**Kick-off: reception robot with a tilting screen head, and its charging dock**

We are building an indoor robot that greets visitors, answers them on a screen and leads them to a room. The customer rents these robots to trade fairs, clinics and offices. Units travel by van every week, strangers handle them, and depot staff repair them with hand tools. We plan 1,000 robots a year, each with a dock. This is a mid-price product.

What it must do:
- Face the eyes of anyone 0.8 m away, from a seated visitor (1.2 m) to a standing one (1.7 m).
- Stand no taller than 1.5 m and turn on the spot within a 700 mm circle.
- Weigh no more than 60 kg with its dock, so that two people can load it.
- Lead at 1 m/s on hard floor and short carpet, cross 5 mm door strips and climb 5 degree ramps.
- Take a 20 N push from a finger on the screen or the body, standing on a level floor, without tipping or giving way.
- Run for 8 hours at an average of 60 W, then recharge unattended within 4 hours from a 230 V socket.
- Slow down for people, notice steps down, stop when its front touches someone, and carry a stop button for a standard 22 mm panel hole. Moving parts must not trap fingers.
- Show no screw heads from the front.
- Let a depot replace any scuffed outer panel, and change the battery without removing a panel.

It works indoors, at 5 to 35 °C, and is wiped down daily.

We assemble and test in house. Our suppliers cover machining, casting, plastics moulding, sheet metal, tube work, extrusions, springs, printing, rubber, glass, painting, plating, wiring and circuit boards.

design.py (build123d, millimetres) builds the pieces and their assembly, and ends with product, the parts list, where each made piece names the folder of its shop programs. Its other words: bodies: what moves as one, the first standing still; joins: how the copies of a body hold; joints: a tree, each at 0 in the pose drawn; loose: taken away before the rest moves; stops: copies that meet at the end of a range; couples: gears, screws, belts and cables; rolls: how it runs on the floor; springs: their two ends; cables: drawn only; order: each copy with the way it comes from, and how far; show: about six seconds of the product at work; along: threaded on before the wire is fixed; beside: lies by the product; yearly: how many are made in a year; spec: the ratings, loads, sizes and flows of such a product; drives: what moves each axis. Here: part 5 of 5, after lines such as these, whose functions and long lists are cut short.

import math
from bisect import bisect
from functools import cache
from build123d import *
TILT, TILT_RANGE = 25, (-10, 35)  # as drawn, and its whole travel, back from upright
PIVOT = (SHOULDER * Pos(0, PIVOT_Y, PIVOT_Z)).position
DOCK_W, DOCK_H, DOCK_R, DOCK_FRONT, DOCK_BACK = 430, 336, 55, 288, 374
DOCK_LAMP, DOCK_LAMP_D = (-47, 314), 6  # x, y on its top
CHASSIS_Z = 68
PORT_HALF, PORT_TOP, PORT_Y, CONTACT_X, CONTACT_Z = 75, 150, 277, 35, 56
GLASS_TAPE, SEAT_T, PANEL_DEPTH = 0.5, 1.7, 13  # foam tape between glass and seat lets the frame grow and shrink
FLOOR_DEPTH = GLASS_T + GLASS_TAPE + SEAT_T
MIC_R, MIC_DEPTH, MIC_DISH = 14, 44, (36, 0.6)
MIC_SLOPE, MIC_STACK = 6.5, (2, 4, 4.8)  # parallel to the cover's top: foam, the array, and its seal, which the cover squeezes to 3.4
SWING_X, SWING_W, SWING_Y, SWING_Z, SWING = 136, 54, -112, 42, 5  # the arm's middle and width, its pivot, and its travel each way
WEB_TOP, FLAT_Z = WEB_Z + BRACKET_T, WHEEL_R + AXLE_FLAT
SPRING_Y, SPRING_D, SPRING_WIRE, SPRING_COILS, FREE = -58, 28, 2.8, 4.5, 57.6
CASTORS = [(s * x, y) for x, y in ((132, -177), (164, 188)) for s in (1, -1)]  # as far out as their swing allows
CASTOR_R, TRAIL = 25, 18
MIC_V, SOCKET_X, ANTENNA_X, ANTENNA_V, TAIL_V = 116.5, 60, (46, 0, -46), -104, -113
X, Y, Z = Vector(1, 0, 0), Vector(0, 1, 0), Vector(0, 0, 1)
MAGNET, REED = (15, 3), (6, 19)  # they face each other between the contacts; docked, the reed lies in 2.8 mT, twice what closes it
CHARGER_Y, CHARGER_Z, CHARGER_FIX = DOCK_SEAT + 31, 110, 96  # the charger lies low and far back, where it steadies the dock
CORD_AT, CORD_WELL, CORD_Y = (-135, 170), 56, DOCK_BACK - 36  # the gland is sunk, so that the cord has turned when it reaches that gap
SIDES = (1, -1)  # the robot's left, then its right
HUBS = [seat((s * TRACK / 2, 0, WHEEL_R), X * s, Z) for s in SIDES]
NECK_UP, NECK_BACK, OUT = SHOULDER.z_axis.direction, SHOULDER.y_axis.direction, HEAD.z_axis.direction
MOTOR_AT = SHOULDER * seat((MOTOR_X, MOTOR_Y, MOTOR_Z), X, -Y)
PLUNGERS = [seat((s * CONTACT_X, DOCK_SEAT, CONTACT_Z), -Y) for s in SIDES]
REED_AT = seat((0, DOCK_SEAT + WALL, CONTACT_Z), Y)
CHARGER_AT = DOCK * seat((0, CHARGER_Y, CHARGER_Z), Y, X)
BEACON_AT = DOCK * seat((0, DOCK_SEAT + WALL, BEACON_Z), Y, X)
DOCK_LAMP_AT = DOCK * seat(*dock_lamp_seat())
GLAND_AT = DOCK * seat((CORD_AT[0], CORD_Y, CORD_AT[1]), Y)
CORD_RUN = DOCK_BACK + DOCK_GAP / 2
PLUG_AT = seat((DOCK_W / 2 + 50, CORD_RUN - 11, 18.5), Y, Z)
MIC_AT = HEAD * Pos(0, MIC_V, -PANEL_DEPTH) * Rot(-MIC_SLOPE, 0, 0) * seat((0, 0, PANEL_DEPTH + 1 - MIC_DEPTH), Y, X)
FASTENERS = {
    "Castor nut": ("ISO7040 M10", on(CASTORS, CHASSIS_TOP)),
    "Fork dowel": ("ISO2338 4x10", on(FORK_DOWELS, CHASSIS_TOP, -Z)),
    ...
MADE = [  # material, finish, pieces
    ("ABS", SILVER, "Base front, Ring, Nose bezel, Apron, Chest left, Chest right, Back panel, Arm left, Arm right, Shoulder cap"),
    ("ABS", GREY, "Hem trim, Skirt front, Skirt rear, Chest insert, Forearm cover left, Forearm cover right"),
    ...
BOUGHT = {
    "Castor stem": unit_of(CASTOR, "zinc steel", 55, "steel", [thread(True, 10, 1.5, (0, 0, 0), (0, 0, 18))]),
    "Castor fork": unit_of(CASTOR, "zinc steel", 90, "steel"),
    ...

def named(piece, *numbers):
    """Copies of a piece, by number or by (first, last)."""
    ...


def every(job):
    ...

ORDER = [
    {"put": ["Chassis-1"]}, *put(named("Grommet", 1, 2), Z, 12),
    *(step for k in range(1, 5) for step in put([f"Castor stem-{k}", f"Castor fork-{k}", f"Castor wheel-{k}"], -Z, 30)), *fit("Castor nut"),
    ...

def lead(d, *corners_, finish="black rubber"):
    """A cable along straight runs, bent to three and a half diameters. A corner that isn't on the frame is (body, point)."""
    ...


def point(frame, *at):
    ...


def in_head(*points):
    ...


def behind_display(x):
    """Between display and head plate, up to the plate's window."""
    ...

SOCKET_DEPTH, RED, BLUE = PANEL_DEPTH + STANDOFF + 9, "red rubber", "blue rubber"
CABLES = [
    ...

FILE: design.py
    lead(1.5, *(("tilt", point(MIC_AT, -x, 0, MIC_STACK[0] + 2)) for x in (MIC_R + 4, 32)), *in_head((-SOCKET_X, 70, -MIC_DEPTH), (-SOCKET_X, 70, -SOCKET_DEPTH))),
    *(lead(1.2, *in_head((x, ANTENNA_V, -FLOOR_DEPTH - 0.8), (x, ANTENNA_V, 2 - PANEL_DEPTH), *behind_display(u))) for x, u in zip(ANTENNA_X, (38, 30, -38))),
    lead(6, point(PLUG_AT, 0, -36, 9), *((x, CORD_RUN, z) for x, z in ((190, 18.5), (100, 4), (-200, 4), (-222, 168), (-270, 205), (CORD_AT[0], 232), (CORD_AT[0], GLAND_AT.position.Z))),
         point(GLAND_AT, 0, 0, -31), point(CHARGER_AT, CORD_AT[0], 0, CORD_Y - 31 - CHARGER_Y), point(CHARGER_AT, -108, 0, 12), point(CHARGER_AT, -85, 0, 12)),
    lead(2, point(REED_AT, 0, 0, REED[1]), point(REED_AT, 0, 0, 49), point(CHARGER_AT, 0, 38, 21)),
    *(lead(3, point(CHARGER_AT, s * CONTACT_X, 38, 21), point(at, 0, 0, -52), point(at, 0, 0, -30), finish=colour) for at, s, colour in zip(PLUNGERS, SIDES, (RED, "black rubber"))),
    lead(3, point(BEACON_AT, 0, -12, 5), point(BEACON_AT, 0, -50, 5), point(BEACON_AT, 0, -50, 51), point(CHARGER_AT, 0, -38, 23)),
    lead(2, point(DOCK_LAMP_AT, 0, 0, -14), point(DOCK_LAMP_AT, 0, 0, -60), point(BEACON_AT, DOCK_LAMP[0], -50, 5), point(BEACON_AT, DOCK_LAMP[0], -12, 5)),
]

GLUED = [("Nose bezel-1", "Ring-1"), ("Nose window-1", "Nose bezel-1"), ("Base window-1", "Base front-1"), ("Light guide-1", "Light panel-1"), ("Forearm cover left-1", "Arm left-1"), ("Forearm cover right-1", "Arm right-1"),
         ("Encoder hub-1", "Tilt shaft-1"), ("Glass tape-1", "Head frame-1"), ("Touch glass-1", "Glass tape-1"), ("Dock face-1", "Dock housing-1"), ("Dock beacon-1", "Dock housing-1"), ("Dock lamp-1", "Dock housing-1"),
         ("Safety edge-1", "Bumper rail-1"), ("Port window-1", "Port panel-1"), ("Port magnet-1", "Port panel-1"), ("Dock reed switch-1", "Dock housing-1"), ("Pinch strip-1", "Head frame-1"),
         ("Head shield-1", "Head plate-1"),
         ("Microphone pad-1", "Head plate-1"), ("Microphone ring-1", "Microphone pad-1"), ("Microphone seal-1", "Microphone ring-1"),
         *((name, host) for names, host in ((named("Hem window", 1, 2), "Hem trim-1"), ([*named("Strip board", 1, 2), *named("Light strip", 1, 2), "Tail lamp-1", "Tail light-1"], "Base rear-1"), (named("Battery pad", (1, 6)), "Battery-1"),
                                            (named("Display pad", (1, 4)), "Display-1"), (named("Head camera", 1, 2) + named("Antenna", (1, 3)), "Head frame-1"),
                                            (named("Cable clamp", (1, 3)), "Upright-1"), (named("Cable clamp", (4, 6)), "Upright-2"), (every("Front foot") + every("Rear foot"), "Dock housing-1")) for name in names)]
PRESSED = [*zip(named("Grommet", 1, 2) + every("Fork dowel"), ["Chassis-1"] * 6), *zip(named("Pivot bush", (1, 4)), named("Swing arm", 1, 1, 2, 2)), *zip(every("Standoff"), ["Deck-1"] * 10 + ["Top plate-1"] * 2 + ["Head plate-1"] * 4),
           *zip(every("Top angle nut"), named("Top angle front", 1, 2) + named("Top angle rear", 1, 2)), *zip(every("Bracket nut"), named("Skirt bracket", 2, 2) + named("Chest bracket", 3, 3, 3, 3, 4, 4)),
           *zip(every("Clamp dowel"), named("Swing arm", 1, 1, 2, 2)), *zip(every("Yoke dowel"), ["Top plate-1"] * 2), *zip(every("Tail nut"), named("Rim angle", 5, 6)),
           *((name, "Tilt shaft-1") for name in ("Stop pin-1", *named("Tilt bearing inner ring", 1, 2)))]
HANDS = {1: "left", 2: "right"}
HEAD_COPIES = ["Tilt shaft-1", "Stop pin-1", "Slip hub-1", "Tilt pulley-1", "Encoder hub-1", "Head frame-1", "Glass tape-1", "Touch glass-1", "Display-1", "Head plate-1", "Computer-1", "Microphone ring-1", "Head cover-1", *named("Tilt bearing inner ring", 1, 2),
               *named("Head ear", 1, 2), *named("Ear cap", 1, 2), *named("Display pad", (1, 4)), *named("Head camera", 1, 2), *named("Antenna", (1, 3)), *named("Standoff", (13, 16)), *named("Board screw", (13, 16)),
               "Head shield-1", "Microphone pad-1", "Microphone seal-1", "Fan-1", "Pinch strip-1",
               *(name for job in ("Tilt pulley screw", "Ear screw", "Ear cap screw", "Fan screw", "Head plate screw", "Head cover screw") for name in every(job))]
DOCK_COPIES = ["Dock housing-1", "Dock face-1", "Dock beacon-1", "Dock reed switch-1", "Dock lamp-1", "Charger-1", "Dock back-1", "Cord gland-1", "Mains plug-1", *named("Dock contact", 1, 2), *named("Panel nut", 3, 4),
               *(name for job in ("Charger screw", "Dock screw", "Gland nut", "Front foot", "Rear foot") for name in every(job))]
TRIP = 450


def hinge(name, on_body, at, axis, **more):
    return {"name": name, "type": "hinge", "on": on_body, "moves": name, "at": list(at), "axis": list(axis), **more}


product = {
    "name": "Reception robot with a tilting screen head, and its dock",
    "yearly": 1000,
    "pieces": {name: {"folder": name.lower().replace(" ", "_"), "material": material, "finish": finish} for material, finish, names in MADE for name in names.split(", ")}
    | BOUGHT | {job: {"bought": designation} for job, (designation, places) in FASTENERS.items()},
    "bodies": {"frame": ["Chassis-1"], "tilt": HEAD_COPIES, "tilt motor": ["Tilt motor shaft-1", "Motor pulley-1", "Motor pulley screw-1"], "dock": DOCK_COPIES}
    | {f"{hand} suspension": [*(f"{piece}-{k}" for piece in ("Swing arm", "Hub stator", "Axle clamp", "Axle cap", "Spring cap", "Spring bolt")), *named("Clamp screw", (4 * k - 3, 4 * k)),
                               *(name for piece in ("Pivot bush", "Hub bearing inner ring", "Clamp dowel", "Clamp foot screw") for name in named(piece, 2 * k - 1, 2 * k))]
       for k, hand in HANDS.items()}
    | {f"{hand} wheel": [f"Hub rotor-{k}", f"Tyre-{k}", *named("Hub bearing outer ring", 2 * k - 1, 2 * k)] for k, hand in HANDS.items()}
    | {f"castor {part} {k}": [f"Castor {part}-{k}"] for k in range(1, 5) for part in ("fork", "wheel")},
    "joins": [[*pair, "glue"] for pair in GLUED] + [[*pair, "press"] for pair in PRESSED],
    "joints": [
        hinge("tilt", "frame", PIVOT, -X, range=[t - TILT for t in TILT_RANGE]),
        hinge("tilt motor", "frame", MOTOR_AT.position, -X),
        *(hinge(f"{hand} suspension", "frame", (s * SWING_X, SWING_Y, SWING_Z), X, range=[-SWING, SWING], holds_by="load") for hand, s in zip(HANDS.values(), SIDES)),
        *(hinge(f"{hand} wheel", f"{hand} suspension", at.position, X) for hand, at in zip(HANDS.values(), HUBS)),
        *(hinge(f"castor fork {k}", "frame", (x, y, CHASSIS_Z - 6), Z) for k, (x, y) in enumerate(CASTORS, 1)),
        *(hinge(f"castor wheel {k}", f"castor fork {k}", (x, y + TRAIL, CASTOR_R), X) for k, (x, y) in enumerate(CASTORS, 1)),
        {"name": "dock", "type": "slide", "on": "frame", "moves": "dock", "at": [0, DOCK_FRONT, CONTACT_Z], "axis": list(Y), "range": [0, TRIP], "loose": True}],
    "stops": [{"joint": f"{hand} suspension", "at": at, "between": [f"{cap}-{k}", f"{stop}-{k}"]} for k, hand in HANDS.items() for at, cap, stop in ((-SWING, "Axle cap", "Droop stop"), (SWING, "Spring cap", "Bump stop"))],
    "couples": [{"follows": "tilt motor", "drive": "tilt", "between": ["Motor pulley-1", "Tilt pulley-1"], "belt": "Belt-1"}],
    "springs": [{"copy": f"Spring-{k}", "from": [f"{hand} suspension", [s * SWING_X, SPRING_Y, WEB_TOP]], "to": ["frame", [s * SWING_X, SPRING_Y, CHASSIS_Z]]} for (k, hand), s in zip(HANDS.items(), SIDES)],
    "drives": [*({"joint": f"{hand} wheel", "by": [f"Hub stator-{k}", f"Hub rotor-{k}"], "rated": 5, "peak": 12, "speed": 834} for k, hand in HANDS.items()),
               {"joint": "tilt", "by": ["Tilt motor-1", "Tilt motor shaft-1"], "rated": 2.8, "peak": 3.5, "speed": 60}],  # the slip hub passes no more: 54 to 63 N over the neck if the pinch strip fails, and a hand can push it back
    "rolls": {"along": [0, -1, 0], "wheels": [[f"{hand} wheel", f"Tyre-{k}"] for k, hand in HANDS.items()] + [[f"castor wheel {k}", f"Castor wheel-{k}"] for k in range(1, 5)]},
    "beside": ["Dock housing-1", "Mains plug-1"],
    "cables": CABLES,
    "order": ORDER,
    "show": [{"light": True, "seconds": 0.5}, {"move": {"roll": TRIP, "dock": TRIP, "tilt": -25}, "seconds": 2}, {"move": {"tilt": -35}, "seconds": 0.6}, {"move": {"tilt": 10}, "seconds": 1.4}, {"move": {"roll": 0, "dock": 0, "tilt": 0}, "seconds": 2}],
    "spec": {"size": [None, None, 1350], "grams": 47700, "volts": 25.2, "watts": 60, "run_hours": 8, "loads": [{"on": "Touch glass-1", "newtons": 20, "way": list(-OUT)}]},
}
